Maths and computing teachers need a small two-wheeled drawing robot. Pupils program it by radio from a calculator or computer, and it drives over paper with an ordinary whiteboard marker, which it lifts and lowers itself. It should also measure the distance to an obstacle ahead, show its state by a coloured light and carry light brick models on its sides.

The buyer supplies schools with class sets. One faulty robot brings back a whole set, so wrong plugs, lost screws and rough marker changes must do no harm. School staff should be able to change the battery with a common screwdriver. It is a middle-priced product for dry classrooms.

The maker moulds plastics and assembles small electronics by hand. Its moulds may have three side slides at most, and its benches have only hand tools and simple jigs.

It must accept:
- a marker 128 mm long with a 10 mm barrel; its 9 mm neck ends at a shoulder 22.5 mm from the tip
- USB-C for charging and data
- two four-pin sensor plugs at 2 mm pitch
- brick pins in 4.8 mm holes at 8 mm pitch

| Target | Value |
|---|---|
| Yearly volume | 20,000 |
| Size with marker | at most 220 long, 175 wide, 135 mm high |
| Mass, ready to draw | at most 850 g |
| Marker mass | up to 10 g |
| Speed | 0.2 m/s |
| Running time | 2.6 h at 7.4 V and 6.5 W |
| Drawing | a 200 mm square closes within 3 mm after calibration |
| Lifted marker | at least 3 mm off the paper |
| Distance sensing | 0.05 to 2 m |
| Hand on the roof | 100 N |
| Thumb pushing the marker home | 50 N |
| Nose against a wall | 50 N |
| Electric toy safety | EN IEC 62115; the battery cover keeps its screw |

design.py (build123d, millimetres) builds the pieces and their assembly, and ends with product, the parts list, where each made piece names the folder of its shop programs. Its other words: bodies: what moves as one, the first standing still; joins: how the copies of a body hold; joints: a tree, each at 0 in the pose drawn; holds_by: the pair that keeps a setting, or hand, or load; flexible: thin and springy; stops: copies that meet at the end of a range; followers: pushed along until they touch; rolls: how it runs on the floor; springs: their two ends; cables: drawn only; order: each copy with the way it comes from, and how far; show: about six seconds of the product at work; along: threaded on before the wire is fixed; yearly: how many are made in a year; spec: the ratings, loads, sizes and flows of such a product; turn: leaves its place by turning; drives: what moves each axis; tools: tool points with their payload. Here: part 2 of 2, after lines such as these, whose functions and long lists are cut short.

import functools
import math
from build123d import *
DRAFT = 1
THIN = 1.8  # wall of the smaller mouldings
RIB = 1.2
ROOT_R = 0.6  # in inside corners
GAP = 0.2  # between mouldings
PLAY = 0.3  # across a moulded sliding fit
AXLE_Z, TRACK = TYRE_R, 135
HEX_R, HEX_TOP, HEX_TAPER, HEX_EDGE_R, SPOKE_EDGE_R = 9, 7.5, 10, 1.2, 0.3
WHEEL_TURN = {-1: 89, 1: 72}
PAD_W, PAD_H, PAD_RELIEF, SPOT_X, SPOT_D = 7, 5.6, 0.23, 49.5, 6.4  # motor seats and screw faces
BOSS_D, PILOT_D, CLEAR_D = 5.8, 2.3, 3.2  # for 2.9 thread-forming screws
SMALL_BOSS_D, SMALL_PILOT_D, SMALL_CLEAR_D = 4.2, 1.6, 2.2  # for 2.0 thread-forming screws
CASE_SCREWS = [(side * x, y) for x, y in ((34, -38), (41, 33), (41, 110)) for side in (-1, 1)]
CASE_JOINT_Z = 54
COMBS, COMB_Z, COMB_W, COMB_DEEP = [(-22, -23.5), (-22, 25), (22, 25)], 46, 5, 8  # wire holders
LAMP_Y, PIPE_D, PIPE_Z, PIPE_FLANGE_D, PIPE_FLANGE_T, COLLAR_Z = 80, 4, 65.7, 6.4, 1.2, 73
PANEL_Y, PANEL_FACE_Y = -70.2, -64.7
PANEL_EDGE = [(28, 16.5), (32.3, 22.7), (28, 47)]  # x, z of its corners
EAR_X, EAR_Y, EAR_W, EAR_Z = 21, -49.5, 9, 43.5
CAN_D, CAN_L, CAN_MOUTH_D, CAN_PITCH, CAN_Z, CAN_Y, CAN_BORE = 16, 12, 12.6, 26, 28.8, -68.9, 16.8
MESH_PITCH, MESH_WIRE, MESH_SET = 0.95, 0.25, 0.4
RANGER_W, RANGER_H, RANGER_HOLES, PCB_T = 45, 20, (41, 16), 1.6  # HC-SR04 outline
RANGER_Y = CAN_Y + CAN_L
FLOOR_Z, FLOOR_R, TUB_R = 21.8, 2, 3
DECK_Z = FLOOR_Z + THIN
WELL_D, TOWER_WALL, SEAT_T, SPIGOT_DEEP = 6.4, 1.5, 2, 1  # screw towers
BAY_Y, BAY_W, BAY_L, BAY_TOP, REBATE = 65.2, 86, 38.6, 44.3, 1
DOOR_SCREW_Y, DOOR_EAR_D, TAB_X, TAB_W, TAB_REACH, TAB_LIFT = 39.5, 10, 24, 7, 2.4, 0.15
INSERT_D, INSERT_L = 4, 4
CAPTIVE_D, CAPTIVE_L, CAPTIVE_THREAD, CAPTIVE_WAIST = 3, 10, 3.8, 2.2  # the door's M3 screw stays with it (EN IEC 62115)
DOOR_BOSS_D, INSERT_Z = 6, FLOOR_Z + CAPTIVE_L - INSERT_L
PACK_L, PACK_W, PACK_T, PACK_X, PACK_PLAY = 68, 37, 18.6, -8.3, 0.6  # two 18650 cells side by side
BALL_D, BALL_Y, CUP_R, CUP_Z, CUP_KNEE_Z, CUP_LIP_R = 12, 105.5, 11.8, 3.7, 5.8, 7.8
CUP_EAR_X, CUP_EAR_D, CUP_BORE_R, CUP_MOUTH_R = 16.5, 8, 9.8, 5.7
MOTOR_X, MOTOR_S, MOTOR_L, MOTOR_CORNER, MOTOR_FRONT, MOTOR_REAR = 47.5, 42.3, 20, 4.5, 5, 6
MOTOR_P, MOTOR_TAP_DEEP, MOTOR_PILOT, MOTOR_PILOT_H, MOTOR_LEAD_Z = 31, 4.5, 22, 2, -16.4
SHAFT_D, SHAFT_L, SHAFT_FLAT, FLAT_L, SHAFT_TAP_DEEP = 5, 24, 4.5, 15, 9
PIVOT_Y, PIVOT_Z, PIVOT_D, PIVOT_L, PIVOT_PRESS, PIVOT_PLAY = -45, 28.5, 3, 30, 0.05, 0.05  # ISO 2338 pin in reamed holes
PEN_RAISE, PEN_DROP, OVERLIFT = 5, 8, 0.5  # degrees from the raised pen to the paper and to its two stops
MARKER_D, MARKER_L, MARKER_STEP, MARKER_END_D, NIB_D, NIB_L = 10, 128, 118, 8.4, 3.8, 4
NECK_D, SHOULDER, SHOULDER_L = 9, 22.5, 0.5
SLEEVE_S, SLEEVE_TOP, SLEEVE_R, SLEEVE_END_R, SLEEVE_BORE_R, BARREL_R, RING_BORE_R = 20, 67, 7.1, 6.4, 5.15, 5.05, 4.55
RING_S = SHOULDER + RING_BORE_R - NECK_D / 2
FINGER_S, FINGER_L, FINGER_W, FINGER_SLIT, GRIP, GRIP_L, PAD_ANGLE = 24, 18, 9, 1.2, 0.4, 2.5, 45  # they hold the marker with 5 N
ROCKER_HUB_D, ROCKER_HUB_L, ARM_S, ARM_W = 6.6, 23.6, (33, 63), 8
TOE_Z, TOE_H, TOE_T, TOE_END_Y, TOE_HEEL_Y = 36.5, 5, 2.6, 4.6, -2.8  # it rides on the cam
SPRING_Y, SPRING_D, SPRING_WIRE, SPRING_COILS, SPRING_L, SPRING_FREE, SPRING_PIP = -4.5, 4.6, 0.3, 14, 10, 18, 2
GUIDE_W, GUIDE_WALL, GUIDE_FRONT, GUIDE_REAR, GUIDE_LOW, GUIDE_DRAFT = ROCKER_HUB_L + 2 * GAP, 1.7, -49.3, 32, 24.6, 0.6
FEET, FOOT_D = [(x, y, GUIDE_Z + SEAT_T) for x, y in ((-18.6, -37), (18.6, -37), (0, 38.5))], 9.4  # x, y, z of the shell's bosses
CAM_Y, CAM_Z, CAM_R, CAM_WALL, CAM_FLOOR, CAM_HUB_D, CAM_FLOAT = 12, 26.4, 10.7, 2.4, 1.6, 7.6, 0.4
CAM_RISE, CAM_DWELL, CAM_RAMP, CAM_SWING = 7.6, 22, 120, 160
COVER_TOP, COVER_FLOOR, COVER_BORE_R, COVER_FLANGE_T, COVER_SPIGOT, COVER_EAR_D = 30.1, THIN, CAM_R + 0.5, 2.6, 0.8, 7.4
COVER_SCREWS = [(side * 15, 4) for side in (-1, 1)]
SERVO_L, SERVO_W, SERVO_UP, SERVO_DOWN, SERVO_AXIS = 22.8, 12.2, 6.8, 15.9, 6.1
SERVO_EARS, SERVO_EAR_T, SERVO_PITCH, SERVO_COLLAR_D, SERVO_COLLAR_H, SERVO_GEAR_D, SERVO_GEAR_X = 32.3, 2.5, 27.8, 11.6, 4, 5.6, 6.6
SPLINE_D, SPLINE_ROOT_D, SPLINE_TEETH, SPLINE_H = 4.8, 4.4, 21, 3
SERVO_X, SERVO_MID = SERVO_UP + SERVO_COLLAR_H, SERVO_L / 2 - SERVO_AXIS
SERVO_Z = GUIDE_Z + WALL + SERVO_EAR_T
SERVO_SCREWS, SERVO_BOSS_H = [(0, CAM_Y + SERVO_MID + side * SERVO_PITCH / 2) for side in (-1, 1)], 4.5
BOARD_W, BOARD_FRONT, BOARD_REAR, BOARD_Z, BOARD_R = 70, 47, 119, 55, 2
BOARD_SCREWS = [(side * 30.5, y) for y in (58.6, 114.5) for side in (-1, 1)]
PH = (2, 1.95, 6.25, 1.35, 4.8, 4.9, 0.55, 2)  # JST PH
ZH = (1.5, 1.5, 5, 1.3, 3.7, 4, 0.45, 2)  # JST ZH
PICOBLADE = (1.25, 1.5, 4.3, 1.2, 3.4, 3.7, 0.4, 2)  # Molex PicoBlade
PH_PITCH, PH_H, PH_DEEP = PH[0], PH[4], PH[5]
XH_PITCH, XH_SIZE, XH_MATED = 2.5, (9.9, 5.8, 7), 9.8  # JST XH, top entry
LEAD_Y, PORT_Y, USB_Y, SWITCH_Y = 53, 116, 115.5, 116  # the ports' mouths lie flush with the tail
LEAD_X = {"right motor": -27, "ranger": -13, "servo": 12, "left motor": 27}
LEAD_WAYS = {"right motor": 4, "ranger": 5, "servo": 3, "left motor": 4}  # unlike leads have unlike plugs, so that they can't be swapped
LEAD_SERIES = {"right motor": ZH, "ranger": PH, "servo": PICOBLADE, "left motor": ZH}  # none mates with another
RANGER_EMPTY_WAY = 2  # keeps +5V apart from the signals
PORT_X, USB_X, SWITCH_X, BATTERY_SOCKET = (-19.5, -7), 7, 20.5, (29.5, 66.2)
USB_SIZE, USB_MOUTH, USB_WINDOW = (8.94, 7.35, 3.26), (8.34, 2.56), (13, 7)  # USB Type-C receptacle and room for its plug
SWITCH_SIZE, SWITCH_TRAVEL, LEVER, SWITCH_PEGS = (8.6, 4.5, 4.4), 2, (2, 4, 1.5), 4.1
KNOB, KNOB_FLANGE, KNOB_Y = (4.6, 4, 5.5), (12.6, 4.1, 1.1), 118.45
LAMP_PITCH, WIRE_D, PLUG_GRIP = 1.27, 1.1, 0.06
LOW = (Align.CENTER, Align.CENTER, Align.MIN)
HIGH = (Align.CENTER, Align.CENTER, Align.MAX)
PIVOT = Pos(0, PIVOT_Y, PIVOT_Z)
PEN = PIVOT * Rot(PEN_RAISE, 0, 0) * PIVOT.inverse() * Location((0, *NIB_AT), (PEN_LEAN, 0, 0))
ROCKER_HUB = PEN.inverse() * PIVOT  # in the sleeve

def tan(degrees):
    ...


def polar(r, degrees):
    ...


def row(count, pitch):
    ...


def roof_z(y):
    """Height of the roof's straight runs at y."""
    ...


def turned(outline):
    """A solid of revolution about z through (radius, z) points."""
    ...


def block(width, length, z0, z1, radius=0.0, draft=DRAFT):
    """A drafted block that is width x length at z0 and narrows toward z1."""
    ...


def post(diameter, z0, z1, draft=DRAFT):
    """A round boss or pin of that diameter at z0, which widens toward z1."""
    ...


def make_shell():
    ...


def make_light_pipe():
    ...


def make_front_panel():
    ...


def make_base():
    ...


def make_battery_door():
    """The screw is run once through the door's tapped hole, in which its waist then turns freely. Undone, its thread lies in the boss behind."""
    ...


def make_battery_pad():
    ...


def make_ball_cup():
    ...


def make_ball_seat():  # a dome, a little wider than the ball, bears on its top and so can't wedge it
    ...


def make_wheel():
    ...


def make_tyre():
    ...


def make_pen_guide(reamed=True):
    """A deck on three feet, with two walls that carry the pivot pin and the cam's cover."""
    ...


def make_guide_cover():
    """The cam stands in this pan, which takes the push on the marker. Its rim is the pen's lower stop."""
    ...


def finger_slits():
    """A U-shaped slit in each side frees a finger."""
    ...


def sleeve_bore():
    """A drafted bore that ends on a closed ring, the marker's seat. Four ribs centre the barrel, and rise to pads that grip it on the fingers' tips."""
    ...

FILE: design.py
def hub_bore():
    """Cored small, then drilled and reamed."""
    r, end = (PIVOT_D + PIVOT_PLAY) / 2, ROCKER_HUB_L / 2
    return ROCKER_HUB * Rot(0, 90, 0) * turned([(0, -end), (r + 0.4, -end), (r, 0.4 - end), (r, end - 0.4), (r + 0.4, end), (0, end)])


def make_pen_sleeve(reamed=True):
    """A tube with two fingers, on a ribbed arm with a long hub. Behind it, the toe rides on the cam and carries the spring."""
    _, hub_v, hub_s = ROCKER_HUB.position
    hub_r, end = ROCKER_HUB_D / 2, ROCKER_HUB_L / 2
    with BuildPart() as arm:
        with BuildSketch(Plane.YZ) as outline:
            Polygon((hub_v - 1, hub_s - hub_r + 0.8), (1 - SLEEVE_R, ARM_S[0]), (1.5 - SLEEVE_R, ARM_S[0] + 1), (1.5 - SLEEVE_R, ARM_S[1]), (hub_v - 1.3, hub_s + hub_r - 1), align=None)
        extrude(amount=end, both=True, taper=GUIDE_DRAFT)
        with BuildSketch(Plane.YZ, mode=Mode.PRIVATE) as pocket:
            Polygon((hub_v - 1, hub_s - hub_r + 0.8), (0, ARM_S[0] - 2.6), (0, ARM_S[1] + 3.7), (hub_v - 1.3, hub_s + hub_r - 1), align=None)
            offset(amount=-THIN, kind=Kind.INTERSECTION)
        for side in (-1, 1):
            extrude(Pos(side * THIN / 2, 0) * pocket.sketch, amount=end, dir=(side, 0, 0), taper=-GUIDE_DRAFT, mode=Mode.SUBTRACT)
        with BuildSketch(Plane.XY.offset(SLEEVE_S)):
            Polygon((1 - end, hub_v - hub_r), (end - 1, hub_v - hub_r), (end - 1, hub_v + 1), (ARM_W / 2, 1.5 - SLEEVE_R), (-ARM_W / 2, 1.5 - SLEEVE_R), (1 - end, hub_v + 1), align=None)
        extrude(amount=SLEEVE_TOP, mode=Mode.INTERSECT)
    level = lambda v, s: tuple((PEN * Pos(0, v, s)).position)[1:]
    with BuildPart() as toe:  # drawn level, as it lies with the pen raised
        seat = TOE_Z + TOE_H
        with BuildSketch(Plane.YZ):
            Polygon(level(SLEEVE_R - 1, RING_S), level(SLEEVE_R, RING_S + 1), (TOE_HEEL_Y, TOE_Z), (TOE_END_Y, TOE_Z), (TOE_END_Y, seat - 2), (SPRING_Y + 3, seat),
                    (SPRING_Y - 3.2, seat), level(SLEEVE_R - 1, FINGER_S + FINGER_L + 12), align=None)
        extrude(amount=TOE_T / 2, both=True)
        fillet(toe.edges().filter_by(Axis.Y).filter_by_position(Axis.Z, TOE_Z - 0.1, TOE_Z + 0.1), TOE_T / 2 - 0.3)
        with Locations((0, SPRING_Y)):
            add(turned([(0, seat - 2.4), (TOE_T / 2 - 0.2, seat - 2.4), (SPRING_D / 2 + 0.4, seat - 1), (SPRING_D / 2 + 0.4, seat), (SPRING_D / 2 - 0.5, seat),
                        (SPRING_D / 2 - 1.2, seat + SPRING_PIP), (0, seat + SPRING_PIP)]))
    with BuildPart() as sleeve:
        with BuildSketch(Plane.XZ):
            Polygon((0, SLEEVE_S), (SLEEVE_END_R, SLEEVE_S), (SLEEVE_R, RING_S - 0.6), (SLEEVE_R, SLEEVE_TOP), (0, SLEEVE_TOP), align=None)
        revolve(axis=Axis.Z)
        add(finger_slits(), mode=Mode.SUBTRACT)
        add(arm.part)
        add(PEN.inverse() * toe.part)
        with Locations(ROCKER_HUB * Rot(0, 90, 0)):
            add(turned([(0, -end), (hub_r - 0.8, -end), (hub_r - 0.15, 0.8 - end), (hub_r, 0), (hub_r - 0.15, end - 0.8), (hub_r - 0.8, end), (0, end)]))
        add(sleeve_bore(), mode=Mode.SUBTRACT)
        if reamed:
            add(hub_bore(), mode=Mode.SUBTRACT)
    return sleeve.part


def spline_outline():
    return [polar((SPLINE_ROOT_D if k % 2 else SPLINE_D) / 2, k * 180 / SPLINE_TEETH) for k in range(2 * SPLINE_TEETH)]


def make_lift_cam():
    """A face cam: a level dwell, a helical ramp and a low flat that clears the toe. It stands on the cover and floats on the servo's spline,
    so that a push on the marker passes straight down through its rim, and the ramp's 21 degrees hardly turn it back."""
    high, top, mean = TOE_Z - CAM_Z, SERVO_Z - SERVO_X - CAM_FLOAT - CAM_Z, CAM_R - CAM_WALL / 2
    lean, start = high * tan(DRAFT), CAM_DWELL - 90
    with BuildPart() as cam:
        with BuildSketch(Plane.XZ) as section:
            Polygon((0, 0), (CAM_R - 0.3, 0), (CAM_R, 0.3), (CAM_R - lean, high), (CAM_R - CAM_WALL, high), (CAM_R - CAM_WALL - lean, CAM_FLOOR),
                    (CAM_HUB_D / 2 + 0.3, CAM_FLOOR), (CAM_HUB_D / 2, top), (0, top), align=None)
            fillet(section.vertices().filter_by_position(Axis.Y, CAM_FLOOR - 0.1, CAM_FLOOR + 0.1), ROOT_R)
        revolve(axis=Axis.Z)
        with BuildLine(mode=Mode.PRIVATE) as ramp:
            Helix(CAM_RISE * 360 / CAM_RAMP, CAM_RISE, mean, center=(0, 0, high - CAM_RISE), lefthand=True)
        with BuildPart(mode=Mode.PRIVATE) as relief:
            with BuildSketch(Plane.XZ):
                with Locations((mean, high - CAM_RISE)):
                    Rectangle(CAM_WALL + 2, CAM_RISE + 1, align=(Align.CENTER, Align.MIN))
            sweep(path=ramp.line, is_frenet=True)
        add(Rot(0, 0, start + CAM_RAMP) * relief.part, mode=Mode.SUBTRACT)
        with BuildSketch(Plane.XY.offset(high - CAM_RISE)):
            Polygon((0, 0), *[polar(2 * CAM_R, a) for a in (start + CAM_RAMP, 120, 190, 270 - CAM_DWELL - 10)], align=None)
            Circle(CAM_R - CAM_WALL - 1.5, mode=Mode.SUBTRACT)
        extrude(amount=CAM_RISE + 1, mode=Mode.SUBTRACT)
        with BuildSketch(Plane.XY.offset(top)):  # 21-tooth micro servo spline
            Polygon(*spline_outline(), align=None, rotation=-90)
        extrude(amount=-SPLINE_H, mode=Mode.SUBTRACT)
        add(post(SPLINE_ROOT_D - 0.2, top - 0.5, top, 45), mode=Mode.SUBTRACT)
        add(post(SPLINE_ROOT_D - 0.6, top - SPLINE_H - RIB, 0), mode=Mode.SUBTRACT)
    return cam.part


def make_pivot_pin():
    with BuildPart() as pin:
        Cylinder(PIVOT_D / 2, PIVOT_L, align=LOW)
        chamfer(pin.edges().filter_by(GeomType.CIRCLE), 0.3)
    return pin.part


def make_pen_spring():
    with BuildPart() as spring:
        with BuildSketch():
            Circle(SPRING_D / 2)
            Circle(SPRING_D / 2 - SPRING_WIRE, mode=Mode.SUBTRACT)
        extrude(amount=SPRING_L)
    return spring.part


# ---------------------------------------------------------------- board and switch knob

def board_holes():
    """Pin holes of the sockets, switch and lamp: x, y on the board, diameter."""
    sockets = [(LEAD_X[name], LEAD_Y, LEAD_WAYS[name], LEAD_SERIES[name][0]) for name in LEAD_X] + [(x, PORT_Y, 4, PH_PITCH) for x in PORT_X]
    return [*[(dx - x, y, 0.75) for x, y, ways, pitch in sockets for dx in row(ways, pitch)],
            *[(dx - BATTERY_SOCKET[0], BATTERY_SOCKET[1], 0.95) for dx in row(3, XH_PITCH)],
            *[(dx - SWITCH_X, SWITCH_Y, 0.9) for dx in row(3, SWITCH_TRAVEL)], *[(dx - SWITCH_X, SWITCH_Y, 1.5) for dx in row(2, 2 * SWITCH_PEGS)],
            *[(dx, LAMP_Y, 0.75) for dx in row(4, LAMP_PITCH)]]


def make_main_board():
    with BuildPart() as board:
        with BuildSketch():
            with Locations((0, (BOARD_FRONT + BOARD_REAR) / 2)):
                RectangleRounded(BOARD_W, BOARD_REAR - BOARD_FRONT, BOARD_R)
            with Locations(*BOARD_SCREWS):
                Circle(CLEAR_D / 2, mode=Mode.SUBTRACT)
            for x, y, diameter in board_holes():
                with Locations((x, y)):
                    Circle(diameter / 2, mode=Mode.SUBTRACT)
        extrude(amount=PCB_T)
    return board.part


def knob_socket():
    """A loose pocket for the switch's lever, with its lead-in."""
    deep = SWITCH_Y + SWITCH_SIZE[1] / 2 + LEVER[1] + GAP - KNOB_Y
    width, height = LEVER[0] + PLAY, LEVER[2] + PLAY
    return block(width, height, 0, deep, draft=0.6) + block(width + 0.6, height + 0.6, 0, 0.4, draft=45)


def make_switch_knob():
    """Its flange is trapped between the switch and the tail wall."""
    with BuildPart() as knob:
        add(block(*KNOB[:2], 0, KNOB[2], 0.6))
        fillet(knob.faces().sort_by(Axis.Z)[-1].edges(), 0.4)
        add(block(*KNOB_FLANGE[:2], 0, KNOB_FLANGE[2], 0.8))
        add(knob_socket(), mode=Mode.SUBTRACT)
    return knob.part


# ---------------------------------------------------------------- bought parts

def motor_slice(top, height):
    with BuildPart(mode=Mode.PRIVATE) as body:
        with Locations((0, 0, top)):
            Box(MOTOR_S, MOTOR_S, height, align=HIGH)
        chamfer(body.edges().filter_by(Axis.Z), MOTOR_CORNER)
    return body.part


def make_motor_caps():
    with BuildPart() as caps:
        add(motor_slice(0, MOTOR_FRONT))
        Cylinder(MOTOR_PILOT / 2, MOTOR_PILOT_H, align=LOW)
        chamfer(caps.edges().group_by(Axis.Z)[-1], 0.3)
        add(motor_slice(MOTOR_REAR - MOTOR_L, MOTOR_REAR))
        with Locations((0, 0, MOTOR_PILOT_H)):
            CounterBoreHole(SHAFT_D / 2 + 0.03, SHAFT_D * 0.9, 0.6, MOTOR_PILOT_H + MOTOR_L - 1)
        with GridLocations(MOTOR_P, MOTOR_P, 2, 2):
            Cylinder(1.5, MOTOR_TAP_DEEP, align=HIGH, mode=Mode.SUBTRACT)
            with Locations((0, 0, -MOTOR_L)):  # heads of the case screws
                Cylinder(2.8, 1.2, align=LOW, mode=Mode.SUBTRACT)
    return caps.part


def make_motor_stator():
    with BuildPart() as stator:
        add(motor_slice(-MOTOR_FRONT, MOTOR_L - MOTOR_FRONT - MOTOR_REAR))
        Cylinder(11.1, 2 * MOTOR_L, mode=Mode.SUBTRACT)
    return stator.part


def make_motor_rotor():
    with BuildPart() as rotor:
        with Locations((0, 0, SHAFT_L)):
            Cylinder(SHAFT_D / 2, SHAFT_L + MOTOR_L - 1.5, align=HIGH)
        chamfer(rotor.edges().group_by(Axis.Z)[-1], 0.3)
        with Locations((0, 0, -MOTOR_FRONT - 0.1)):
            Cylinder(10.9, MOTOR_L - MOTOR_FRONT - MOTOR_REAR - 0.2, align=HIGH)
        with Locations((0, SHAFT_FLAT - SHAFT_D / 2, SHAFT_L)):
            Box(SHAFT_D, SHAFT_D, FLAT_L, align=(Align.CENTER, Align.MIN, Align.MAX), mode=Mode.SUBTRACT)
        with Locations((0, 0, SHAFT_L)):
            Cylinder(1.5, SHAFT_TAP_DEEP, align=HIGH, mode=Mode.SUBTRACT)
    return rotor.part


def make_servo_case():
    with BuildPart() as case:
        with Locations((-SERVO_MID, 0)):
            add(block(SERVO_L, SERVO_W, -SERVO_DOWN, SERVO_UP, 0.6, 0))
            add(block(SERVO_EARS, SERVO_W, 0, SERVO_EAR_T, 1, 0))
            with GridLocations(SERVO_PITCH, 0, 2, 1):
                Cylinder(SMALL_CLEAR_D / 2, SERVO_EAR_T, align=LOW, mode=Mode.SUBTRACT)
        with BuildSketch(Plane.XY.offset(SERVO_UP)):
            Circle(SERVO_COLLAR_D / 2)
            with Locations((-SERVO_GEAR_X, 0)):
                Circle(SERVO_GEAR_D / 2)
        extrude(amount=SERVO_COLLAR_H)
        with Locations((0, 0, SERVO_X)):
            Hole(SPLINE_D / 2 + 0.05, 2)
    return case.part


def make_servo_output():
    with BuildPart() as output:
        with Locations((0, 0, SERVO_X)):
            Cylinder(SPLINE_D / 2, 2, align=HIGH)
        with BuildSketch(Plane.XY.offset(SERVO_X)):
            Polygon(*spline_outline(), align=None)
        extrude(amount=SPLINE_H)
        with Locations((0, 0, SERVO_X + SPLINE_H)):
            Hole(1, SPLINE_H + 1.4)
    return output.part


def make_marker():
    with BuildPart() as marker:
        with BuildSketch(Plane.XZ) as section:
            Polygon((0, NIB_L), (2.3, NIB_L), (2.7, 6), (2.7, 8.5), (4.2, 16.5), (NECK_D / 2, 18), (NECK_D / 2, SHOULDER), (MARKER_D / 2, SHOULDER + SHOULDER_L),
                    (MARKER_D / 2, MARKER_STEP), (MARKER_D / 2 - 0.35, MARKER_STEP), (MARKER_END_D / 2, MARKER_L), (0, MARKER_L), align=None)
            fillet(section.vertices().group_by(Axis.Y)[-1].sort_by(Axis.X)[-1], 0.6)
        revolve(axis=Axis.Z)
    return marker.part


def make_marker_nib():
    with BuildPart() as nib:
        with BuildSketch(Plane.XZ):
            with BuildLine():
                EllipticalCenterArc((0, NIB_L), NIB_D / 2, NIB_L, start_angle=270, arc_size=90)
                Polyline((NIB_D / 2, NIB_L), (0, NIB_L), (0, 0))
            make_face()
        revolve(axis=Axis.Z)
    return nib.part


def make_ranger_board():  # z runs to the rear from the face that carries the cans
    with BuildPart() as board:
        with BuildSketch():
            RectangleRounded(RANGER_W, RANGER_H, 1)
            with GridLocations(*RANGER_HOLES, 2, 2):
                Circle(SMALL_CLEAR_D / 2, mode=Mode.SUBTRACT)
            with GridLocations(0, PH_PITCH, 1, 4):
                Circle(0.375, mode=Mode.SUBTRACT)
        extrude(amount=PCB_T)
        with Locations((7, -1, PCB_T), (14, -1, PCB_T)):  # amplifier and controller
            Box(3.9, 8.7, 1.5, align=LOW)
        with Locations((0, -7.5)):  # crystal
            add(block(10, 3.6, -3.4, 0, 1.7, 0))
    return board.part


def make_ranger_can():
    with BuildPart() as can:
        Cylinder(CAN_D / 2, CAN_L, align=LOW)
        fillet(can.edges().group_by(Axis.Z)[-1], 0.5)
        add(turned([(0, CAN_L), (CAN_MOUTH_D / 2, CAN_L), (CAN_MOUTH_D / 2, 4), (1, 4), (1, 6.5), (3.6, 8.5), (3.4, 8.7), (0, 6.7)]), mode=Mode.SUBTRACT)
    return can.part


def make_ranger_mesh():
    count = math.ceil(CAN_MOUTH_D / MESH_PITCH)
    with BuildPart() as mesh:
        with BuildSketch():
            Circle(CAN_MOUTH_D / 2)
            with GridLocations(MESH_PITCH, MESH_PITCH, count, count):
                Rectangle(MESH_PITCH - MESH_WIRE, MESH_PITCH - MESH_WIRE, mode=Mode.SUBTRACT)
            with BuildSketch(mode=Mode.ADD):
                Circle(CAN_MOUTH_D / 2)
                Circle(CAN_MOUTH_D / 2 - 0.3, mode=Mode.SUBTRACT)
        extrude(amount=MESH_WIRE)
    return mesh.part


def make_battery_pack():
    with BuildPart() as pack:
        with BuildSketch(Plane.YZ):
            SlotOverall(PACK_W, PACK_T)
        extrude(amount=PACK_L / 2, both=True)
        fillet(pack.edges().filter_by(lambda e: abs(e.center().X) > 1), 1)
    return pack.part


def lead_nose(ways, series, more=0.0):
    """The part of a lead's plug that enters the socket, with its key; the mouth faces -y."""
    pitch, end, mouth, _, height, deep, wall, _ = series
    width = (ways - 1) * pitch + 2 * (end - wall) + more
    with BuildPart(mode=Mode.PRIVATE) as nose:
        with Locations((0, deep / 2 - mouth, height / 2)):
            Box(width, deep, height - 2 * wall)
            Box(width - 3.5, deep, height / 2, align=LOW)
        with Locations(*[(x, deep - mouth, height / 2) for x in row(ways, pitch)]):
            Box(0.5, 7, 0.5, mode=Mode.SUBTRACT)
    return nose.part


def make_lead_socket(ways=4, series=PH):
    pitch, end, mouth, heel, height, _, _, _ = series
    with BuildPart() as socket:
        with Locations((0, (heel - mouth) / 2)):
            Box((ways - 1) * pitch + 2 * end, mouth + heel, height, align=LOW)
        add(lead_nose(ways, series), mode=Mode.SUBTRACT)
        with GridLocations(pitch, 0, ways, 1):
            Box(0.5, 0.5, 3.2, align=HIGH)
    return socket.part


def make_lead_plug(ways=4, series=PH):
    pitch, end, mouth, _, height, _, _, proud = series
    with BuildPart() as plug:
        add(lead_nose(ways, series, PLUG_GRIP))
        with Locations((0, -mouth - proud / 2, height / 2)):
            Box((ways - 1) * pitch + 2 * end - 0.1, proud, height - 0.4)
    return plug.part


def xh_nose(more=0.0):
    """The part of a JST XH plug that enters the socket, with its keys."""
    with BuildPart(mode=Mode.PRIVATE) as nose:
        with Locations((0, 0, 2)):
            Box(XH_SIZE[0] - 1.6 + more, XH_SIZE[1] - 1.6, XH_SIZE[2] - 2, align=LOW)
            with GridLocations(2 * XH_PITCH, 0, 2, 1):
                Box(1, XH_SIZE[1] / 2, XH_SIZE[2] - 2, align=(Align.CENTER, Align.MIN, Align.MIN))
            with GridLocations(XH_PITCH, 0, 3, 1):
                Box(0.64, 0.64, 4, align=LOW, mode=Mode.SUBTRACT)
    return nose.part


def make_battery_socket():
    with BuildPart() as socket:
        Box(*XH_SIZE, align=LOW)
        add(xh_nose(), mode=Mode.SUBTRACT)
        with GridLocations(XH_PITCH, 0, 3, 1):
            Box(0.64, 0.64, 3.2, align=HIGH)
    return socket.part


def make_battery_plug():
    with BuildPart() as plug:
        add(xh_nose(PLUG_GRIP))
        with Locations((0, 0, XH_SIZE[2])):
            Box(XH_SIZE[0] - 0.1, XH_SIZE[1] - 1, XH_MATED - XH_SIZE[2], align=LOW)
    return plug.part


def make_usb_socket():
    width, length, height = USB_SIZE
    with BuildPart() as socket:
        with BuildSketch(Plane.XZ):
            with Locations((0, height / 2)):
                RectangleRounded(width, height, 1.4)
        extrude(amount=length / 2, both=True)
        with BuildSketch(Plane.XZ.offset(length / 2)):
            with Locations((0, height / 2)):
                RectangleRounded(*USB_MOUTH, 1.15)
                Rectangle(6.7, 0.7, mode=Mode.SUBTRACT)  # tongue
        extrude(amount=-6.2, mode=Mode.SUBTRACT)
    return socket.part


def make_switch_body():
    with BuildPart() as body:
        Box(*SWITCH_SIZE, align=LOW)
        with Locations((0, -SWITCH_SIZE[1] / 2, SWITCH_SIZE[2] / 2)):
            Box(LEVER[0] + SWITCH_TRAVEL, 2, LEVER[2] + 0.1, mode=Mode.SUBTRACT)
        with GridLocations(SWITCH_TRAVEL, 0, 3, 1):
            Box(0.6, 0.4, 3.2, align=HIGH)
        with GridLocations(2 * SWITCH_PEGS, 0, 2, 1):
            Box(0.3, 1.1, 3, align=HIGH)
    return body.part


def make_switch_lever():
    with BuildPart() as lever:
        with Locations((0, 0.95 - SWITCH_SIZE[1] / 2, SWITCH_SIZE[2] / 2)):
            Box(LEVER[0], LEVER[1] + 0.95, LEVER[2], align=(Align.CENTER, Align.MAX, Align.CENTER))
    return lever.part


def make_lamp():
    with BuildPart() as lamp:
        Cylinder(2.5, 8.6, align=LOW)
        fillet(lamp.edges().group_by(Axis.Z)[-1], 2.4)
        Cylinder(2.9, 1, align=LOW)
        with GridLocations(LAMP_PITCH, 0, 4, 1):
            Box(0.5, 0.5, 3, align=HIGH)
    return lamp.part


def make_ball():
    with BuildPart() as ball:
        Sphere(BALL_D / 2)
    return ball.part


def make_insert():
    with BuildPart() as insert:
        Cylinder(INSERT_D / 2, INSERT_L, align=HIGH)
        Cylinder(1.5, INSERT_L, align=HIGH, mode=Mode.SUBTRACT)
    return insert.part


def make_screw(d, length, head_d, head_h, point=0.0):
    """A cross-recess pan-head screw; point is the length of a thread-forming tip."""
    with BuildPart() as screw:
        with BuildSketch(Plane.XZ):
            with BuildLine():
                tip = [(0.1 * d, -length), (d / 2, point - length)] if point else [(0.38 * d, -length), (d / 2, 0.12 * d - length)]
                Polyline((0.25 * head_d, head_h), (0, head_h), (0, -length), *tip, (d / 2, 0), (head_d / 2, 0), (head_d / 2, 0.4 * head_h))
                RadiusArc((head_d / 2, 0.4 * head_h), (0.25 * head_d, head_h), -0.42 * head_d)
            make_face()
        revolve(axis=Axis.Z)
        for turn in (0, 90):
            with BuildSketch(Plane.XZ.rotated((0, 0, turn))):
                Polygon((-0.3 * head_d, head_h), (-0.06 * head_d, 0.25 * head_h), (0.06 * head_d, 0.25 * head_h), (0.3 * head_d, head_h), align=None)
            extrude(amount=0.06 * head_d, both=True, mode=Mode.SUBTRACT)
    return screw.part

def make_door_screw():  # a captive screw: its shank is waisted below the thread's core
    with BuildPart() as screw:
        add(make_screw(CAPTIVE_D, CAPTIVE_L, 5.6, 2.4))
        with BuildSketch():
            Circle(CAPTIVE_D)
            Circle(CAPTIVE_WAIST / 2, mode=Mode.SUBTRACT)
        extrude(amount=CAPTIVE_THREAD - CAPTIVE_L, mode=Mode.SUBTRACT)
    return screw.part


# ---------------------------------------------------------------- places

UP = Rot(180, 0, 0)  # a screw that is driven from below
BOARD = Location((0, 0, BOARD_Z + PCB_T), (0, 180, 0))
RANGER = Location((0, RANGER_Y, CAN_Z), (-90, 0, 0))
RANGER_SOCKET = RANGER * Location((0, 0, PCB_T), (0, 0, -90))
SERVO = Location(Plane((0, CAM_Y, SERVO_Z), x_dir=(0, -1, 0), z_dir=(0, 0, -1)))
CAM = Pos(0, CAM_Y, CAM_Z)
SPRING = Pos(0, SPRING_Y, TOE_Z + TOE_H)
DOOR_HINGE = (0, BAY_Y + BAY_L / 2 + REBATE, DECK_Z)
PACK_Z = BAY_TOP - PACK_T / 2


def on_board(x, y, turn=0):
    return BOARD * Location((-x, y, PCB_T), (0, 0, turn))


def on_axle(side, x, turn=0):
    """z outward along the axle; y to the tail for turn 0."""
    return Location(Plane((side * x, 0, AXLE_Z), x_dir=(0, 0, -side), z_dir=(side, 0, 0))) * Rot(0, 0, turn)


LEADS = {name: on_board(x, LEAD_Y) for name, x in LEAD_X.items()}
SWITCH = on_board(SWITCH_X, SWITCH_Y, 180)
BATTERY_PLUG = on_board(*BATTERY_SOCKET)

if __name__ == "__main__":
    wheel, tyre, caps, stator, rotor = make_wheel(), make_tyre(), make_motor_caps(), make_motor_stator(), make_motor_rotor()
    can, mesh, socket = make_ranger_can(), make_ranger_mesh(), make_lead_socket()
    motor_socket, motor_plug = make_lead_socket(4, ZH), make_lead_plug(4, ZH)
    screw, small_screw, ranger_screw = make_screw(2.9, 9.5, 5.5, 2.4, 2.3), make_screw(2, 8, 3.8, 1.65, 1.6), make_screw(2, 6.5, 3.8, 1.65, 1.6)
    m3x6, wheel_screw = make_screw(3, 6, 5.6, 2.4), make_screw(3, 10, 6.3, 2.4)
    assembly = Compound(children=[
        Location((0, 0, 0)) * make_shell(),  # Shell-1
        Location((0, 0, 0)) * make_base(),  # Base-1
        Location((0, 0, 0)) * make_front_panel(),  # Front panel-1
        Location((0, LAMP_Y, COLLAR_Z)) * make_light_pipe(),  # Light pipe-1
        *[on_axle(side, MOTOR_X) * caps for side in (-1, 1)],  # Motor caps
        *[on_axle(side, MOTOR_X) * stator for side in (-1, 1)],  # Motor stator
        *[on_axle(side, MOTOR_X, WHEEL_TURN[side]) * rotor for side in (-1, 1)],  # Motor rotor
        *[on_axle(side, SPOT_X) * Pos(x, y) * m3x6 for side in (-1, 1) for x in row(2, MOTOR_P) for y in row(2, MOTOR_P)],  # Motor screw
        *[on_axle(side, TRACK / 2, WHEEL_TURN[side]) * wheel for side in (-1, 1)],  # Wheel
        *[on_axle(side, TRACK / 2, 2) * tyre for side in (-1, 1)],  # Tyre
        *[on_axle(side, TRACK / 2 + HEX_TOP) * wheel_screw for side in (-1, 1)],  # Wheel screw
        Location((0, 0, 0)) * make_pen_guide(),  # Pen guide-1
        Location((0, 0, 0)) * make_guide_cover(),  # Guide cover-1
        PEN * make_pen_sleeve(),  # Pen sleeve-1
        PIVOT * Location((-PIVOT_L / 2, 0, 0), (0, 90, 0)) * make_pivot_pin(),  # Pivot pin-1
        SPRING * make_pen_spring(),  # Pen spring-1
        PEN * make_marker(),  # Marker-1
        PEN * make_marker_nib(),  # Marker nib-1
        SERVO * make_servo_case(),  # Servo case-1
        SERVO * make_servo_output(),  # Servo output-1
        CAM * make_lift_cam(),  # Lift cam-1
        *[Pos(x, y, SERVO_Z) * small_screw for x, y in SERVO_SCREWS],  # Servo screw
        *[Pos(x, y, COVER_TOP - COVER_FLANGE_T) * UP * small_screw for x, y in COVER_SCREWS],  # Cover screw
        *[Pos(x, y, z - SEAT_T) * UP * screw for x, y, z in FEET],  # Guide screw
        RANGER * make_ranger_board(),  # Ranger board-1
        *[RANGER * UP * Pos(x, 0) * can for x in row(2, CAN_PITCH)],  # Ranger can
        *[RANGER * UP * Location((x, 0, CAN_L - MESH_SET - MESH_WIRE), (0, 0, turn)) * mesh for x, turn in zip(row(2, CAN_PITCH), (5, 20))],  # Ranger mesh
        *[RANGER * Pos(x, -RANGER_HOLES[1] / 2, PCB_T) * ranger_screw for x in row(2, RANGER_HOLES[0])],  # Ranger screw
        *[Pos(side * EAR_X, EAR_Y, EAR_Z) * UP * screw for side in (-1, 1)],  # Panel screw
        BOARD * make_main_board(),  # Main board-1
        *[Pos(x, y, BOARD_Z) * UP * screw for x, y in BOARD_SCREWS],  # Board screw
        *[place * motor_socket for place in (LEADS["right motor"], LEADS["left motor"])],  # Motor socket
        *[place * motor_plug for place in (LEADS["right motor"], LEADS["left motor"])],  # Motor plug
        RANGER_SOCKET * socket,  # Lead socket-1
        RANGER_SOCKET * make_lead_plug(),  # Lead plug-1
        LEADS["ranger"] * make_lead_socket(LEAD_WAYS["ranger"]),  # Ranger lead socket-1
        LEADS["ranger"] * make_lead_plug(LEAD_WAYS["ranger"]),  # Ranger lead plug-1
        LEADS["servo"] * make_lead_socket(LEAD_WAYS["servo"], PICOBLADE),  # Servo socket-1
        LEADS["servo"] * make_lead_plug(LEAD_WAYS["servo"], PICOBLADE),  # Servo plug-1
        *[on_board(x, PORT_Y, 180) * socket for x in PORT_X],  # Expansion port
        on_board(USB_X, USB_Y, 180) * make_usb_socket(),  # USB socket-1
        SWITCH * make_switch_body(),  # Power switch-1
        SWITCH * Pos(-SWITCH_TRAVEL / 2, 0) * make_switch_lever(),  # Switch lever-1
        Location((SWITCH_X - SWITCH_TRAVEL / 2, KNOB_Y, BOARD_Z - SWITCH_SIZE[2] / 2), (-90, 0, 0)) * make_switch_knob(),  # Switch knob-1
        Location((0, LAMP_Y, BOARD_Z + PCB_T)) * make_lamp(),  # RGB lamp-1
        BATTERY_PLUG * make_battery_socket(),  # Battery socket-1
        BATTERY_PLUG * make_battery_plug(),  # Battery plug-1
        Location((PACK_X, BAY_Y, PACK_Z)) * make_battery_pack(),  # Battery pack-1
        Location((0, 0, FLOOR_Z)) * make_battery_door(),  # Battery door-1
        Location((PACK_X, BAY_Y, DECK_Z)) * make_battery_pad(),  # Battery pad-1
        Pos(0, DOOR_SCREW_Y, INSERT_Z) * UP * make_insert(),  # Door insert-1
        Pos(0, DOOR_SCREW_Y, FLOOR_Z) * UP * make_door_screw(),  # Door screw-1
        Location((0, BALL_Y, 0)) * make_ball_cup(),  # Ball cup-1
        Location((0, BALL_Y, 0)) * make_ball_seat(),  # Ball seat-1
        Location((0, BALL_Y, BALL_D / 2)) * make_ball(),  # Ball-1
        *[Pos(x, BALL_Y, FLOOR_Z - SEAT_T) * UP * screw for x in row(2, 2 * CUP_EAR_X)],  # Cup screw
        *[Pos(x, y, CASE_JOINT_Z - SEAT_T) * UP * screw for x, y in CASE_SCREWS],  # Case screw
    ])


def copies(name, count, first=1):
    return [f"{name}-{k}" for k in range(first, first + count)]


def at(place, x=0.0, y=0.0, z=0.0):
    return [round(v, 3) for v in (place * Pos(x, y, z)).position]


def along(place, x, y, z):
    return [round(b - a, 4) for a, b in zip(place.position, (place * Pos(x, y, z)).position)]


def wires(colours, route):
    """One wire of each colour; route(k) gives the points and directions of the one that lies k pitches off the middle."""
    return [{"d": WIRE_D, "finish": f"{colour} plastic", "through": [["body", list(point), list(way)] for point, way in route(k)]}
            for colour, k in zip(colours, row(len(colours), 1))]


def plug_end(place, k, series=PH):
    pitch, _, mouth, _, height, _, _, proud = series
    return at(place, k * pitch, -mouth - proud, height / 2)


def ranger_way(k):
    """How many pitches off the middle of its plug on the main board the ranger's wire k lies."""
    filled = [offset for way, offset in enumerate(row(LEAD_WAYS["ranger"], 1), 1) if way != RANGER_EMPTY_WAY]
    return filled[row(len(filled), 1).index(k)]


def in_comb(comb, k):
    return (*comb, COMB_Z + COMB_DEEP / 2 + 1 + k * WIRE_D), AFT


AFT, DOWN, BELOW = (0, 1, 0), (0, 0, -1), {"from": [0, 0, -1], "travel": 70}
PEN_AXIS, ABOVE, FOLD_X = along(PEN, 0, 0, 1), {"from": [0, 0, 1], "travel": 30}, BAY_W / 2 - 5
CAM_AT_PAPER = 92  # here the nib lands; to draw, the cam turns on until it is clear of the toe
STEPPER = "NEMA 17 stepper motor, 42 x 20, 1.8 deg, 1 A, 3.5 ohm, 0.14 N m, two ball bearings, D shaft 5 x 24 tapped M3"
SERVO_NAME = "hobby servo micro 9 g, nylon gears with a brass output, 180 deg, 5 V, 0.15 N m"
RANGER_NAME = "ultrasonic ranger module, HC-SR04 outline with a 2 mm socket behind, 5 V 15 mA, 40 kHz"
SWITCH_NAME = "side-lever board switch SK-12D07, SPDT, 0.3 A, with detents"
MARKER_NAME = "whiteboard marker, fine tip, barrel 10"
BLUE, WHITE, BLACK = "#0a8ae0 plastic", "#f1f1f3 plastic", "#1e2224 plastic"
M3 = {"male": False, "d": 3, "pitch": 0.5}

product = {
    "name": "Two-wheeled classroom drawing rover",
    "yearly": 20000,
    "pieces": {
        "Shell": {"folder": "shell", "material": "PC-ABS", "finish": WHITE},
        "Base": {"folder": "base", "material": "ABS", "finish": BLUE},
        "Front panel": {"folder": "front_panel", "material": "ABS", "finish": BLUE},
        "Battery door": {"folder": "battery_door", "material": "ABS", "finish": BLUE, "threads": [{**M3, "from": [0, DOOR_SCREW_Y, 0], "to": [0, DOOR_SCREW_Y, THIN]}]},
        "Switch knob": {"folder": "switch_knob", "material": "ABS", "finish": BLUE},
        "Light pipe": {"folder": "light_pipe", "material": "PC", "finish": "clear"},
        "Wheel": {"folder": "wheel", "material": "PA6-GF30", "finish": BLACK},
        "Tyre": {"folder": "tyre", "material": "silicone", "finish": "black rubber"},
        "Pen guide": {"folder": "pen_guide", "material": "ABS", "finish": BLACK},
        "Guide cover": {"folder": "guide_cover", "material": "ABS", "finish": BLACK},
        "Pen sleeve": {"folder": "pen_sleeve", "material": "acetal (POM)", "finish": BLACK, "flexible": True},  # only its fingers flex
        "Lift cam": {"folder": "lift_cam", "material": "PA6", "finish": WHITE},
        "Pen spring": {"folder": "pen_spring", "material": "stainless steel 304", "finish": "stainless steel"},
        "Ball cup": {"folder": "ball_cup", "material": "acetal (POM)", "finish": BLACK},
        "Ball seat": {"folder": "ball_seat", "material": "acetal (POM)", "finish": BLACK},
        "Battery pad": {"folder": "battery_pad", "material": "foam", "finish": "black rubber"},
        "Main board": {"folder": "main_board", "material": "FR4", "finish": "green plastic"},
        "Motor caps": {"bought": STEPPER, "material": "die-cast aluminium", "finish": "blackened steel", "grams": 38,
                       "threads": [{**M3, "from": [x, y, 0], "to": [x, y, -MOTOR_TAP_DEEP]} for x in row(2, MOTOR_P) for y in row(2, MOTOR_P)]},
        "Motor stator": {"bought": STEPPER, "material": "laminated steel", "finish": "dark grey paint", "grams": 65},
        "Motor rotor": {"bought": STEPPER, "material": "steel", "finish": "ground steel", "grams": 30,
                        "threads": [{**M3, "from": [0, 0, SHAFT_L], "to": [0, 0, SHAFT_L - SHAFT_TAP_DEEP]}]},
        "Servo case": {"bought": SERVO_NAME, "material": "pa6, glass-filled", "finish": "#2b4fb0 plastic", "grams": 8.3},
        "Servo output": {"bought": SERVO_NAME, "material": "brass", "finish": "brass", "grams": 0.7,
                         "threads": [{"male": False, "d": 2, "pitch": 0.4, "from": [0, 0, SERVO_X + SPLINE_H], "to": [0, 0, SERVO_X - 1.4]}]},
        "Marker": {"bought": MARKER_NAME, "material": "PP", "finish": WHITE, "grams": 7},
        "Marker nib": {"bought": MARKER_NAME, "material": "fibre", "finish": "black plastic", "grams": 0.1},
        "Ranger board": {"bought": RANGER_NAME, "material": "FR4", "finish": "#17458f plastic", "grams": 4},
        "Ranger can": {"bought": RANGER_NAME, "material": "aluminium", "finish": "aluminium", "inside": "dark grey paint", "grams": 2.2},
        "Ranger mesh": {"bought": RANGER_NAME, "material": "steel", "finish": "blackened steel", "grams": 0.1},
        "Battery pack": {"bought": "lithium-ion pack 2S 18650, 7.4 V 2600 mAh, with protection, balancer and thermistor", "material": "cells in shrink sleeve",
                         "finish": "#3d6fb5 plastic", "grams": 98},
        "Lead socket": {"bought": "JST PH socket S4B-PH-K, 4 pins, 2 A", "material": "PA66", "finish": "white plastic", "grams": 0.3},
        "Lead plug": {"bought": "JST PH plug PHR-4, keyed, 2 A", "material": "PA66", "finish": "white plastic", "grams": 0.3},
        "Motor socket": {"bought": "JST ZH socket S4B-ZR, 4 pins, 1 A", "material": "PA66", "finish": "white plastic", "grams": 0.2},
        "Motor plug": {"bought": "JST ZH plug ZHR-4, keyed, 1 A", "material": "PA66", "finish": "white plastic", "grams": 0.2},
        "Ranger lead socket": {"bought": "JST PH socket S5B-PH-K, 5 pins, 2 A", "material": "PA66", "finish": "white plastic", "grams": 0.4},
        "Ranger lead plug": {"bought": "JST PH plug PHR-5, keyed, 2 A", "material": "PA66", "finish": "white plastic", "grams": 0.3},
        "Servo socket": {"bought": "Molex PicoBlade socket 53048-0310, 3 pins, 1 A", "material": "PA66", "finish": "white plastic", "grams": 0.1},
        "Servo plug": {"bought": "Molex PicoBlade plug 51021-0300, keyed, 1 A", "material": "PA66", "finish": "white plastic", "grams": 0.1},
        "Expansion port": {"bought": "JST PH socket S4B-PH-K, 4 pins, 2 A", "material": "PA66", "finish": "white plastic", "grams": 0.3},
        "Battery socket": {"bought": "JST XH socket B3B-XH-A, 3 pins, 3 A", "material": "PA66", "finish": "white plastic", "grams": 0.4},
        "Battery plug": {"bought": "JST XH plug XHP-3, keyed, 3 A", "material": "PA66", "finish": "white plastic", "grams": 0.4},
        "USB socket": {"bought": "USB-C receptacle USB4105, 16 pins, 5 V 3 A", "material": "stainless steel", "finish": "stainless steel", "grams": 0.9},
        "Power switch": {"bought": SWITCH_NAME, "material": "zinc steel", "finish": "zinc steel", "grams": 0.4},
        "Switch lever": {"bought": SWITCH_NAME, "material": "pom", "finish": "black plastic", "grams": 0.04},
        "RGB lamp": {"bought": "addressable RGB LED APA-106, 5 mm, 5 V 50 mA", "material": "epoxy", "finish": "clear", "grams": 0.3},
        "Ball": {"bought": f"BALL {BALL_D}"},
        "Door insert": {"bought": "INSERT M3x4"},
        "Wheel screw": {"bought": "binding head screw M3x10 JIS B1111, with locking patch", "material": "steel", "finish": "chrome", "grams": 0.9,
                        "threads": [{**M3, "male": True, "from": [0, 0, 0], "to": [0, 0, -10]}]},
        "Motor screw": {"bought": "ISO7045 M3x6"},  # with a locking patch
        "Door screw": {"bought": "captive pan head screw M3x10, waisted shank", "material": "steel", "finish": "zinc steel", "grams": 0.7,
                       "threads": [{**M3, "male": True, "from": [0, 0, CAPTIVE_THREAD - CAPTIVE_L], "to": [0, 0, -CAPTIVE_L]}]},
        "Pivot pin": {"bought": f"ISO2338 {PIVOT_D}x{PIVOT_L}"},
        "Ranger screw": {"bought": "TAPPING 2x6.5"},
        **{name: {"bought": "TAPPING 2x8"} for name in ("Servo screw", "Cover screw")},
        **{name: {"bought": "TAPPING 2.9x9.5"} for name in ("Guide screw", "Panel screw", "Board screw", "Cup screw", "Case screw")},
    },
    "bodies": {
        "body": ["Shell-1"],
        "right wheel": ["Wheel-1", "Tyre-1", "Motor rotor-1", "Wheel screw-1"],
        "left wheel": ["Wheel-2", "Tyre-2", "Motor rotor-2", "Wheel screw-2"],
        "cam": ["Lift cam-1", "Servo output-1"],
        "pen": ["Pen sleeve-1", "Marker-1", "Marker nib-1"],
        "ball": ["Ball-1"],
        "switch": ["Switch lever-1", "Switch knob-1"],
    },
    "joins": [
        ["Light pipe-1", "Shell-1", "glue"], ["Battery pad-1", "Battery door-1", "glue"], ["Marker-1", "Pen sleeve-1", "clamp"],
        ["Pivot pin-1", "Pen guide-1", "press"],
        ["Door insert-1", "Base-1", "press"],  # knurled, and set in hot
        *[[part, "Main board-1", "solder"] for part in (*copies("Motor socket", 2), *copies("Expansion port", 2), "Ranger lead socket-1", "Servo socket-1",
                                                        "Battery socket-1", "USB socket-1", "Power switch-1", "RGB lamp-1")],
        ["Lead socket-1", "Ranger board-1", "solder"], ["Lead plug-1", "Lead socket-1", "press"],
        *[[f"Motor plug-{k}", f"Motor socket-{k}", "press"] for k in (1, 2)],
        ["Ranger lead plug-1", "Ranger lead socket-1", "press"], ["Servo plug-1", "Servo socket-1", "press"], ["Battery plug-1", "Battery socket-1", "press"],
    ],
    "joints": [
        {"name": "right wheel", "type": "hinge", "on": "body", "moves": "right wheel", "at": [-MOTOR_X, 0, AXLE_Z], "axis": [1, 0, 0]},
        {"name": "left wheel", "type": "hinge", "on": "body", "moves": "left wheel", "at": [MOTOR_X, 0, AXLE_Z], "axis": [1, 0, 0]},
        {"name": "lift cam", "type": "hinge", "on": "body", "moves": "cam", "at": at(CAM), "axis": [0, 0, -1], "range": [0, CAM_SWING]},
        {"name": "pen lift", "type": "hinge", "on": "body", "moves": "pen", "at": at(PIVOT), "axis": [1, 0, 0], "range": [-PEN_DROP, OVERLIFT]},
        {"name": "rear ball", "type": "ball", "on": "body", "moves": "ball", "at": [0, BALL_Y, BALL_D / 2], "axis": [1, 0, 0]},
        {"name": "power", "type": "slide", "on": "body", "moves": "switch", "at": at(SWITCH, z=SWITCH_SIZE[2] / 2), "axis": [1, 0, 0], "range": [0, SWITCH_TRAVEL],
         "holds_by": ["Switch lever-1", "Power switch-1"]},
    ],
    "stops": [{"joint": "pen lift", "at": end, "between": ["Pen sleeve-1", stop]} for end, stop in ((-PEN_DROP, "Guide cover-1"), (OVERLIFT, "Pen guide-1"))]
    + [{"joint": "power", "at": end, "between": ["Switch lever-1", "Power switch-1"]} for end in (0, SWITCH_TRAVEL)],
    "followers": [{"joint": "pen lift", "between": ["Pen sleeve-1", "Lift cam-1"], "toward": -1}],
    "springs": [{"copy": "Pen spring-1", "from": ["pen", at(SPRING)], "to": ["body", at(SPRING, z=SPRING_L)]}],
    "rolls": {"along": [0, -1, 0], "wheels": [["right wheel", "Tyre-1"], ["left wheel", "Tyre-2"], ["rear ball.turn", "Ball-1"]]},
    # The steppers start and stop with 0.56 A of their 1 A, draw with 0.41 A (1.2 W each), and hold their place by half; a sixteenth step is 0.088 mm.
    "drives": [
        {"joint": "right wheel", "by": ["Motor stator-1", "Motor rotor-1"], "rated": 0.06, "peak": 0.078, "speed": 255, "brake": False},
        {"joint": "left wheel", "by": ["Motor stator-2", "Motor rotor-2"], "rated": 0.06, "peak": 0.078, "speed": 255, "brake": False},
        {"joint": "lift cam", "by": ["Servo case-1", "Servo output-1"], "rated": 0.05, "peak": 0.15, "speed": 500, "brake": False},
    ],
    "tools": [{"on": "Marker nib-1", "at": at(PEN), "payload_kg": 0.01}],
    # Rails: VBUS 5 V from USB-C to the charger, 0.5 A in all until the controller has read that the port offers 1.5 A. VBAT 7.4 V from the pack, fused
    # at 2.5 A. VM 7.4 V 0.7 A behind the power switch's transistor. +5V 1.2 A from a step-down converter, which VM enables: the switch stops the wheels
    # at once, and the servo two seconds later, when it has raised the pen. LOGIC 4.7 V, by diodes from +5V or VBUS, feeds the lamp and the regulator
    # for +3V3 0.6 A, so that the lamp shows the charge and USB programs the controller with the drives switched off.
    # Right and left stepper: a TMC2226 each on VM, 0.8 A a phase at the crest, four wires to J1 and J2. Servo: +5V, 0.7 A stalled, three wires to J4.
    # Ranger: +5V 15 mA, four wires to the five-way J3. Pack: plus, minus and thermistor to BT1. Expansion ports J5 and J6: +3V3 through a resettable
    # fuse each, and two signal lines each through a TVS array and a resistor. USB-C J7: its data and CC lines pass a TVS array.
    "cables": [
        *[wire for side, name in ((-1, "right motor"), (1, "left motor")) for wire in wires(("black", "green", "red", "blue"), lambda k: [
            (at(on_axle(side, MOTOR_X), k * WIRE_D * 1.1, MOTOR_S / 2, MOTOR_LEAD_Z), AFT),
            ((side * (abs(LEAD_X[name]) + 2) - k * WIRE_D * 1.3, 33, 59 - side * k * 0.6), AFT), (plug_end(LEADS[name], k, LEAD_SERIES[name]), AFT)])],  # with slack to draw the plug
        *wires(("red", "white", "yellow", "black"), lambda k: [
            (plug_end(RANGER_SOCKET, k), (-1, 0, 0)), ((COMBS[0][0], -42, CAN_Z + 8 + k * WIRE_D * 1.6), (0, 0.7, 0.7)), in_comb(COMBS[0], k), in_comb(COMBS[1], k),
            (plug_end(LEADS["ranger"], ranger_way(k)), AFT)]),
        *wires(("brown", "red", "orange"), lambda k: [
            (at(SERVO, SERVO_AXIS, -k * WIRE_D, 4 - SERVO_DOWN), (0, -1, 0)), ((9, CAM_Y - SERVO_AXIS - 9 + k * WIRE_D, SERVO_Z + 11), (1, 0, 0)),
            ((COMBS[2][0] - 3 - k * WIRE_D, 7, SERVO_Z + 5 - k * WIRE_D / 2), (0.2, 0.7, -0.7)), in_comb(COMBS[2], -k),
            ((17 - k * 0.9, 35.5, 52.2 - k * 0.9), (-0.6, 0.8, 0.1)), (plug_end(LEADS["servo"], k, LEAD_SERIES["servo"]), AFT)]),
        *wires(("red", "black", "white"), lambda k: [  # folded beside the pack, the lead is long enough to lay the pack aside before it is unplugged
            (at(BATTERY_PLUG, k * XH_PITCH, 0, XH_MATED), DOWN), ((FOLD_X - k * WIRE_D * 1.2, BAY_Y + 8, PACK_Z + 3), AFT),
            ((FOLD_X - k * WIRE_D * 1.2, BAY_Y + 16.5, PACK_Z - 2), DOWN), ((FOLD_X - k * WIRE_D * 1.2, BAY_Y + 9, PACK_Z - 7), (0, -1, 0)),
            ((FOLD_X - k * WIRE_D * 1.2, BAY_Y - 10, PACK_Z - 7), (0, -1, 0)), ((FOLD_X - k * WIRE_D * 1.2, BAY_Y - 16, PACK_Z - 1), (0, 0, 1)),
            ((PACK_X + PACK_L / 2, BAY_Y - 11, PACK_Z + 5 - k * WIRE_D * 1.2), (-1, 0, 0))]),
    ],
    "order": [
        {"put": ["Shell-1"]},
        {"put": ["Light pipe-1"], **BELOW},
        *[step for k, side in ((1, -1), (2, 1)) for step in (
            {"group": f"motor {k}", "steps": [{"put": [f"Motor caps-{k}", f"Motor stator-{k}", f"Motor rotor-{k}"]}]},
            {"put": [f"@motor {k}"], "path": [[-side * (SHAFT_L + 0.5), 0, 0], [0, 0, -60]]},
            {"put": copies("Motor screw", 4, 4 * k - 3), "from": [side, 0, 0], "travel": 30})],
        {"group": "board", "steps": [
            {"put": ["Main board-1"]},
            {"put": ["USB socket-1", *copies("Motor socket", 2), "Ranger lead socket-1", "Servo socket-1", *copies("Expansion port", 2), "Battery socket-1"], **BELOW},
            {"put": ["Power switch-1", "Switch lever-1"], **BELOW},
            {"put": ["RGB lamp-1"], "from": [0, 0, 1], "travel": 20},
            {"put": ["Switch knob-1"], "from": [0, 1, 0], "travel": 15}]},
        {"put": ["@board"], "path": [[0, KNOB_FLANGE[2] - KNOB[2], 0], [0, 0, -60]]},
        {"put": copies("Board screw", 4), **BELOW},
        {"group": "pen unit", "steps": [  # from the spring on it lies on its back, so that the spring stands on its pin and the sleeve closes on it
            {"put": ["Pen guide-1"]},
            {"put": ["Servo case-1", "Servo output-1"], **ABOVE},
            {"put": copies("Servo screw", 2), **ABOVE},
            {"put": ["Pen spring-1"], **BELOW},
            {"put": ["Pen sleeve-1"], "path": [[0, 0, -SPRING_PIP - 1], [-60 * v for v in PEN_AXIS]]},
            {"put": ["Pivot pin-1"], "from": [1, 0, 0], "travel": 40},
            {"put": ["Lift cam-1"], **BELOW},
            {"put": ["Guide cover-1"], **BELOW},
            {"put": copies("Cover screw", 2), **BELOW}]},
        {"put": ["@pen unit"], **BELOW},
        {"put": copies("Guide screw", 3), **BELOW},
        {"group": "nose", "steps": [
            {"put": ["Front panel-1"]},
            {"group": "ranger", "steps": [
                {"put": ["Ranger board-1", *copies("Ranger can", 2), *copies("Ranger mesh", 2)]},
                {"put": ["Lead socket-1"], "from": [0, 1, 0], "travel": 15},
                {"put": ["Lead plug-1"], "from": [-1, 0, 0], "travel": 30}]},
            {"put": ["@ranger"], "from": [0, 1, 0], "travel": 35},
            {"put": copies("Ranger screw", 2), "from": [0, 1, 0], "travel": 25}]},
        {"put": ["@nose"], **BELOW},
        {"put": copies("Panel screw", 2), **BELOW},
        {"put": [*copies("Motor plug", 2), "Ranger lead plug-1", "Servo plug-1"], "path": [[0, -PH_DEEP - 1, 0], [0, 0, -50]]},
        {"group": "underside", "steps": [
            {"put": ["Base-1"]},
            {"put": ["Door insert-1"], **BELOW},
            {"group": "caster", "steps": [{"put": ["Ball cup-1"]}, {"put": ["Ball-1"], "from": [0, 0, 1], "travel": 30}, {"put": ["Ball seat-1"], "from": [0, 0, 1], "travel": 20}]},
            {"put": ["@caster"], **BELOW},
            {"put": copies("Cup screw", 2), **BELOW}]},
        {"put": ["@underside"], **BELOW},
        {"put": copies("Case screw", 6), **BELOW},
        {"put": ["Battery plug-1"], **BELOW},
        {"put": ["Battery pack-1"], **BELOW},
        {"group": "door", "steps": [{"put": ["Battery door-1"]}, {"put": ["Battery pad-1"], "from": [0, 0, 1], "travel": 10}]},
        {"put": ["@door"], "turn": {"at": list(DOOR_HINGE), "axis": [1, 0, 0], "angle": 20}, "path": [[0, -4 * math.cos(math.radians(20)), -4 * math.sin(math.radians(20))], [0, 0, -40]]},
        {"put": ["Door screw-1"], **BELOW},
        *[step for k, side in ((1, -1), (2, 1)) for step in (
            {"group": f"wheel {k}", "steps": [{"put": [f"Wheel-{k}"]}, {"put": [f"Tyre-{k}"], "from": [side, 0, 0], "travel": 20}]},
            {"put": [f"@wheel {k}"], "from": [side, 0, 0], "travel": 30},
            {"put": [f"Wheel screw-{k}"], "from": [side, 0, 0], "travel": 20})],
        {"put": ["Marker-1", "Marker nib-1"], "from": PEN_AXIS, "travel": 90},
    ],
    "show": [
        {"move": {"power": SWITCH_TRAVEL}, "seconds": 0.2},
        {"light": True, "seconds": 0.2},
        {"move": {"lift cam": CAM_AT_PAPER}, "seconds": 0.5},
        {"move": {"roll": 150}, "seconds": 1.2},
        {"move": {"lift cam": 0}, "seconds": 0.5},
        {"move": {"roll": 200}, "seconds": 0.6},
        {"move": {"lift cam": CAM_AT_PAPER}, "seconds": 0.5},
        {"move": {"roll": 320}, "seconds": 1},
        {"move": {"lift cam": 0}, "seconds": 0.5},
        {"move": {"roll": 0}, "seconds": 1.6},
    ],
    "spec": {
        "grams": 760, "volts": 7.4, "watts": 6.5, "run_hours": 2.6,
        "work": [{"drive": "lift cam", "by": "motor", "out": "pen lift", "travel": PEN_DROP, "newtons": abs(PIVOT_Y), "rated": 50}],  # 1 N at the nib
        # A hand leans on the roof, a thumb drives the marker home, and the nose meets a wall.
        "loads": [{"on": "Shell-1", "newtons": 100, "way": [0, 0, -1], "at": [0, 30, roof_z(30)]},
                  {"on": "Pen sleeve-1", "newtons": 50, "way": [-v for v in PEN_AXIS], "at": at(PEN, 0, MARKER_D / 2, RING_S)},
                  {"on": "Front panel-1", "newtons": 50, "way": [0, 1, 0], "at": [0, PANEL_Y, PANEL_EDGE[0][1] + 1]}],
    },
}
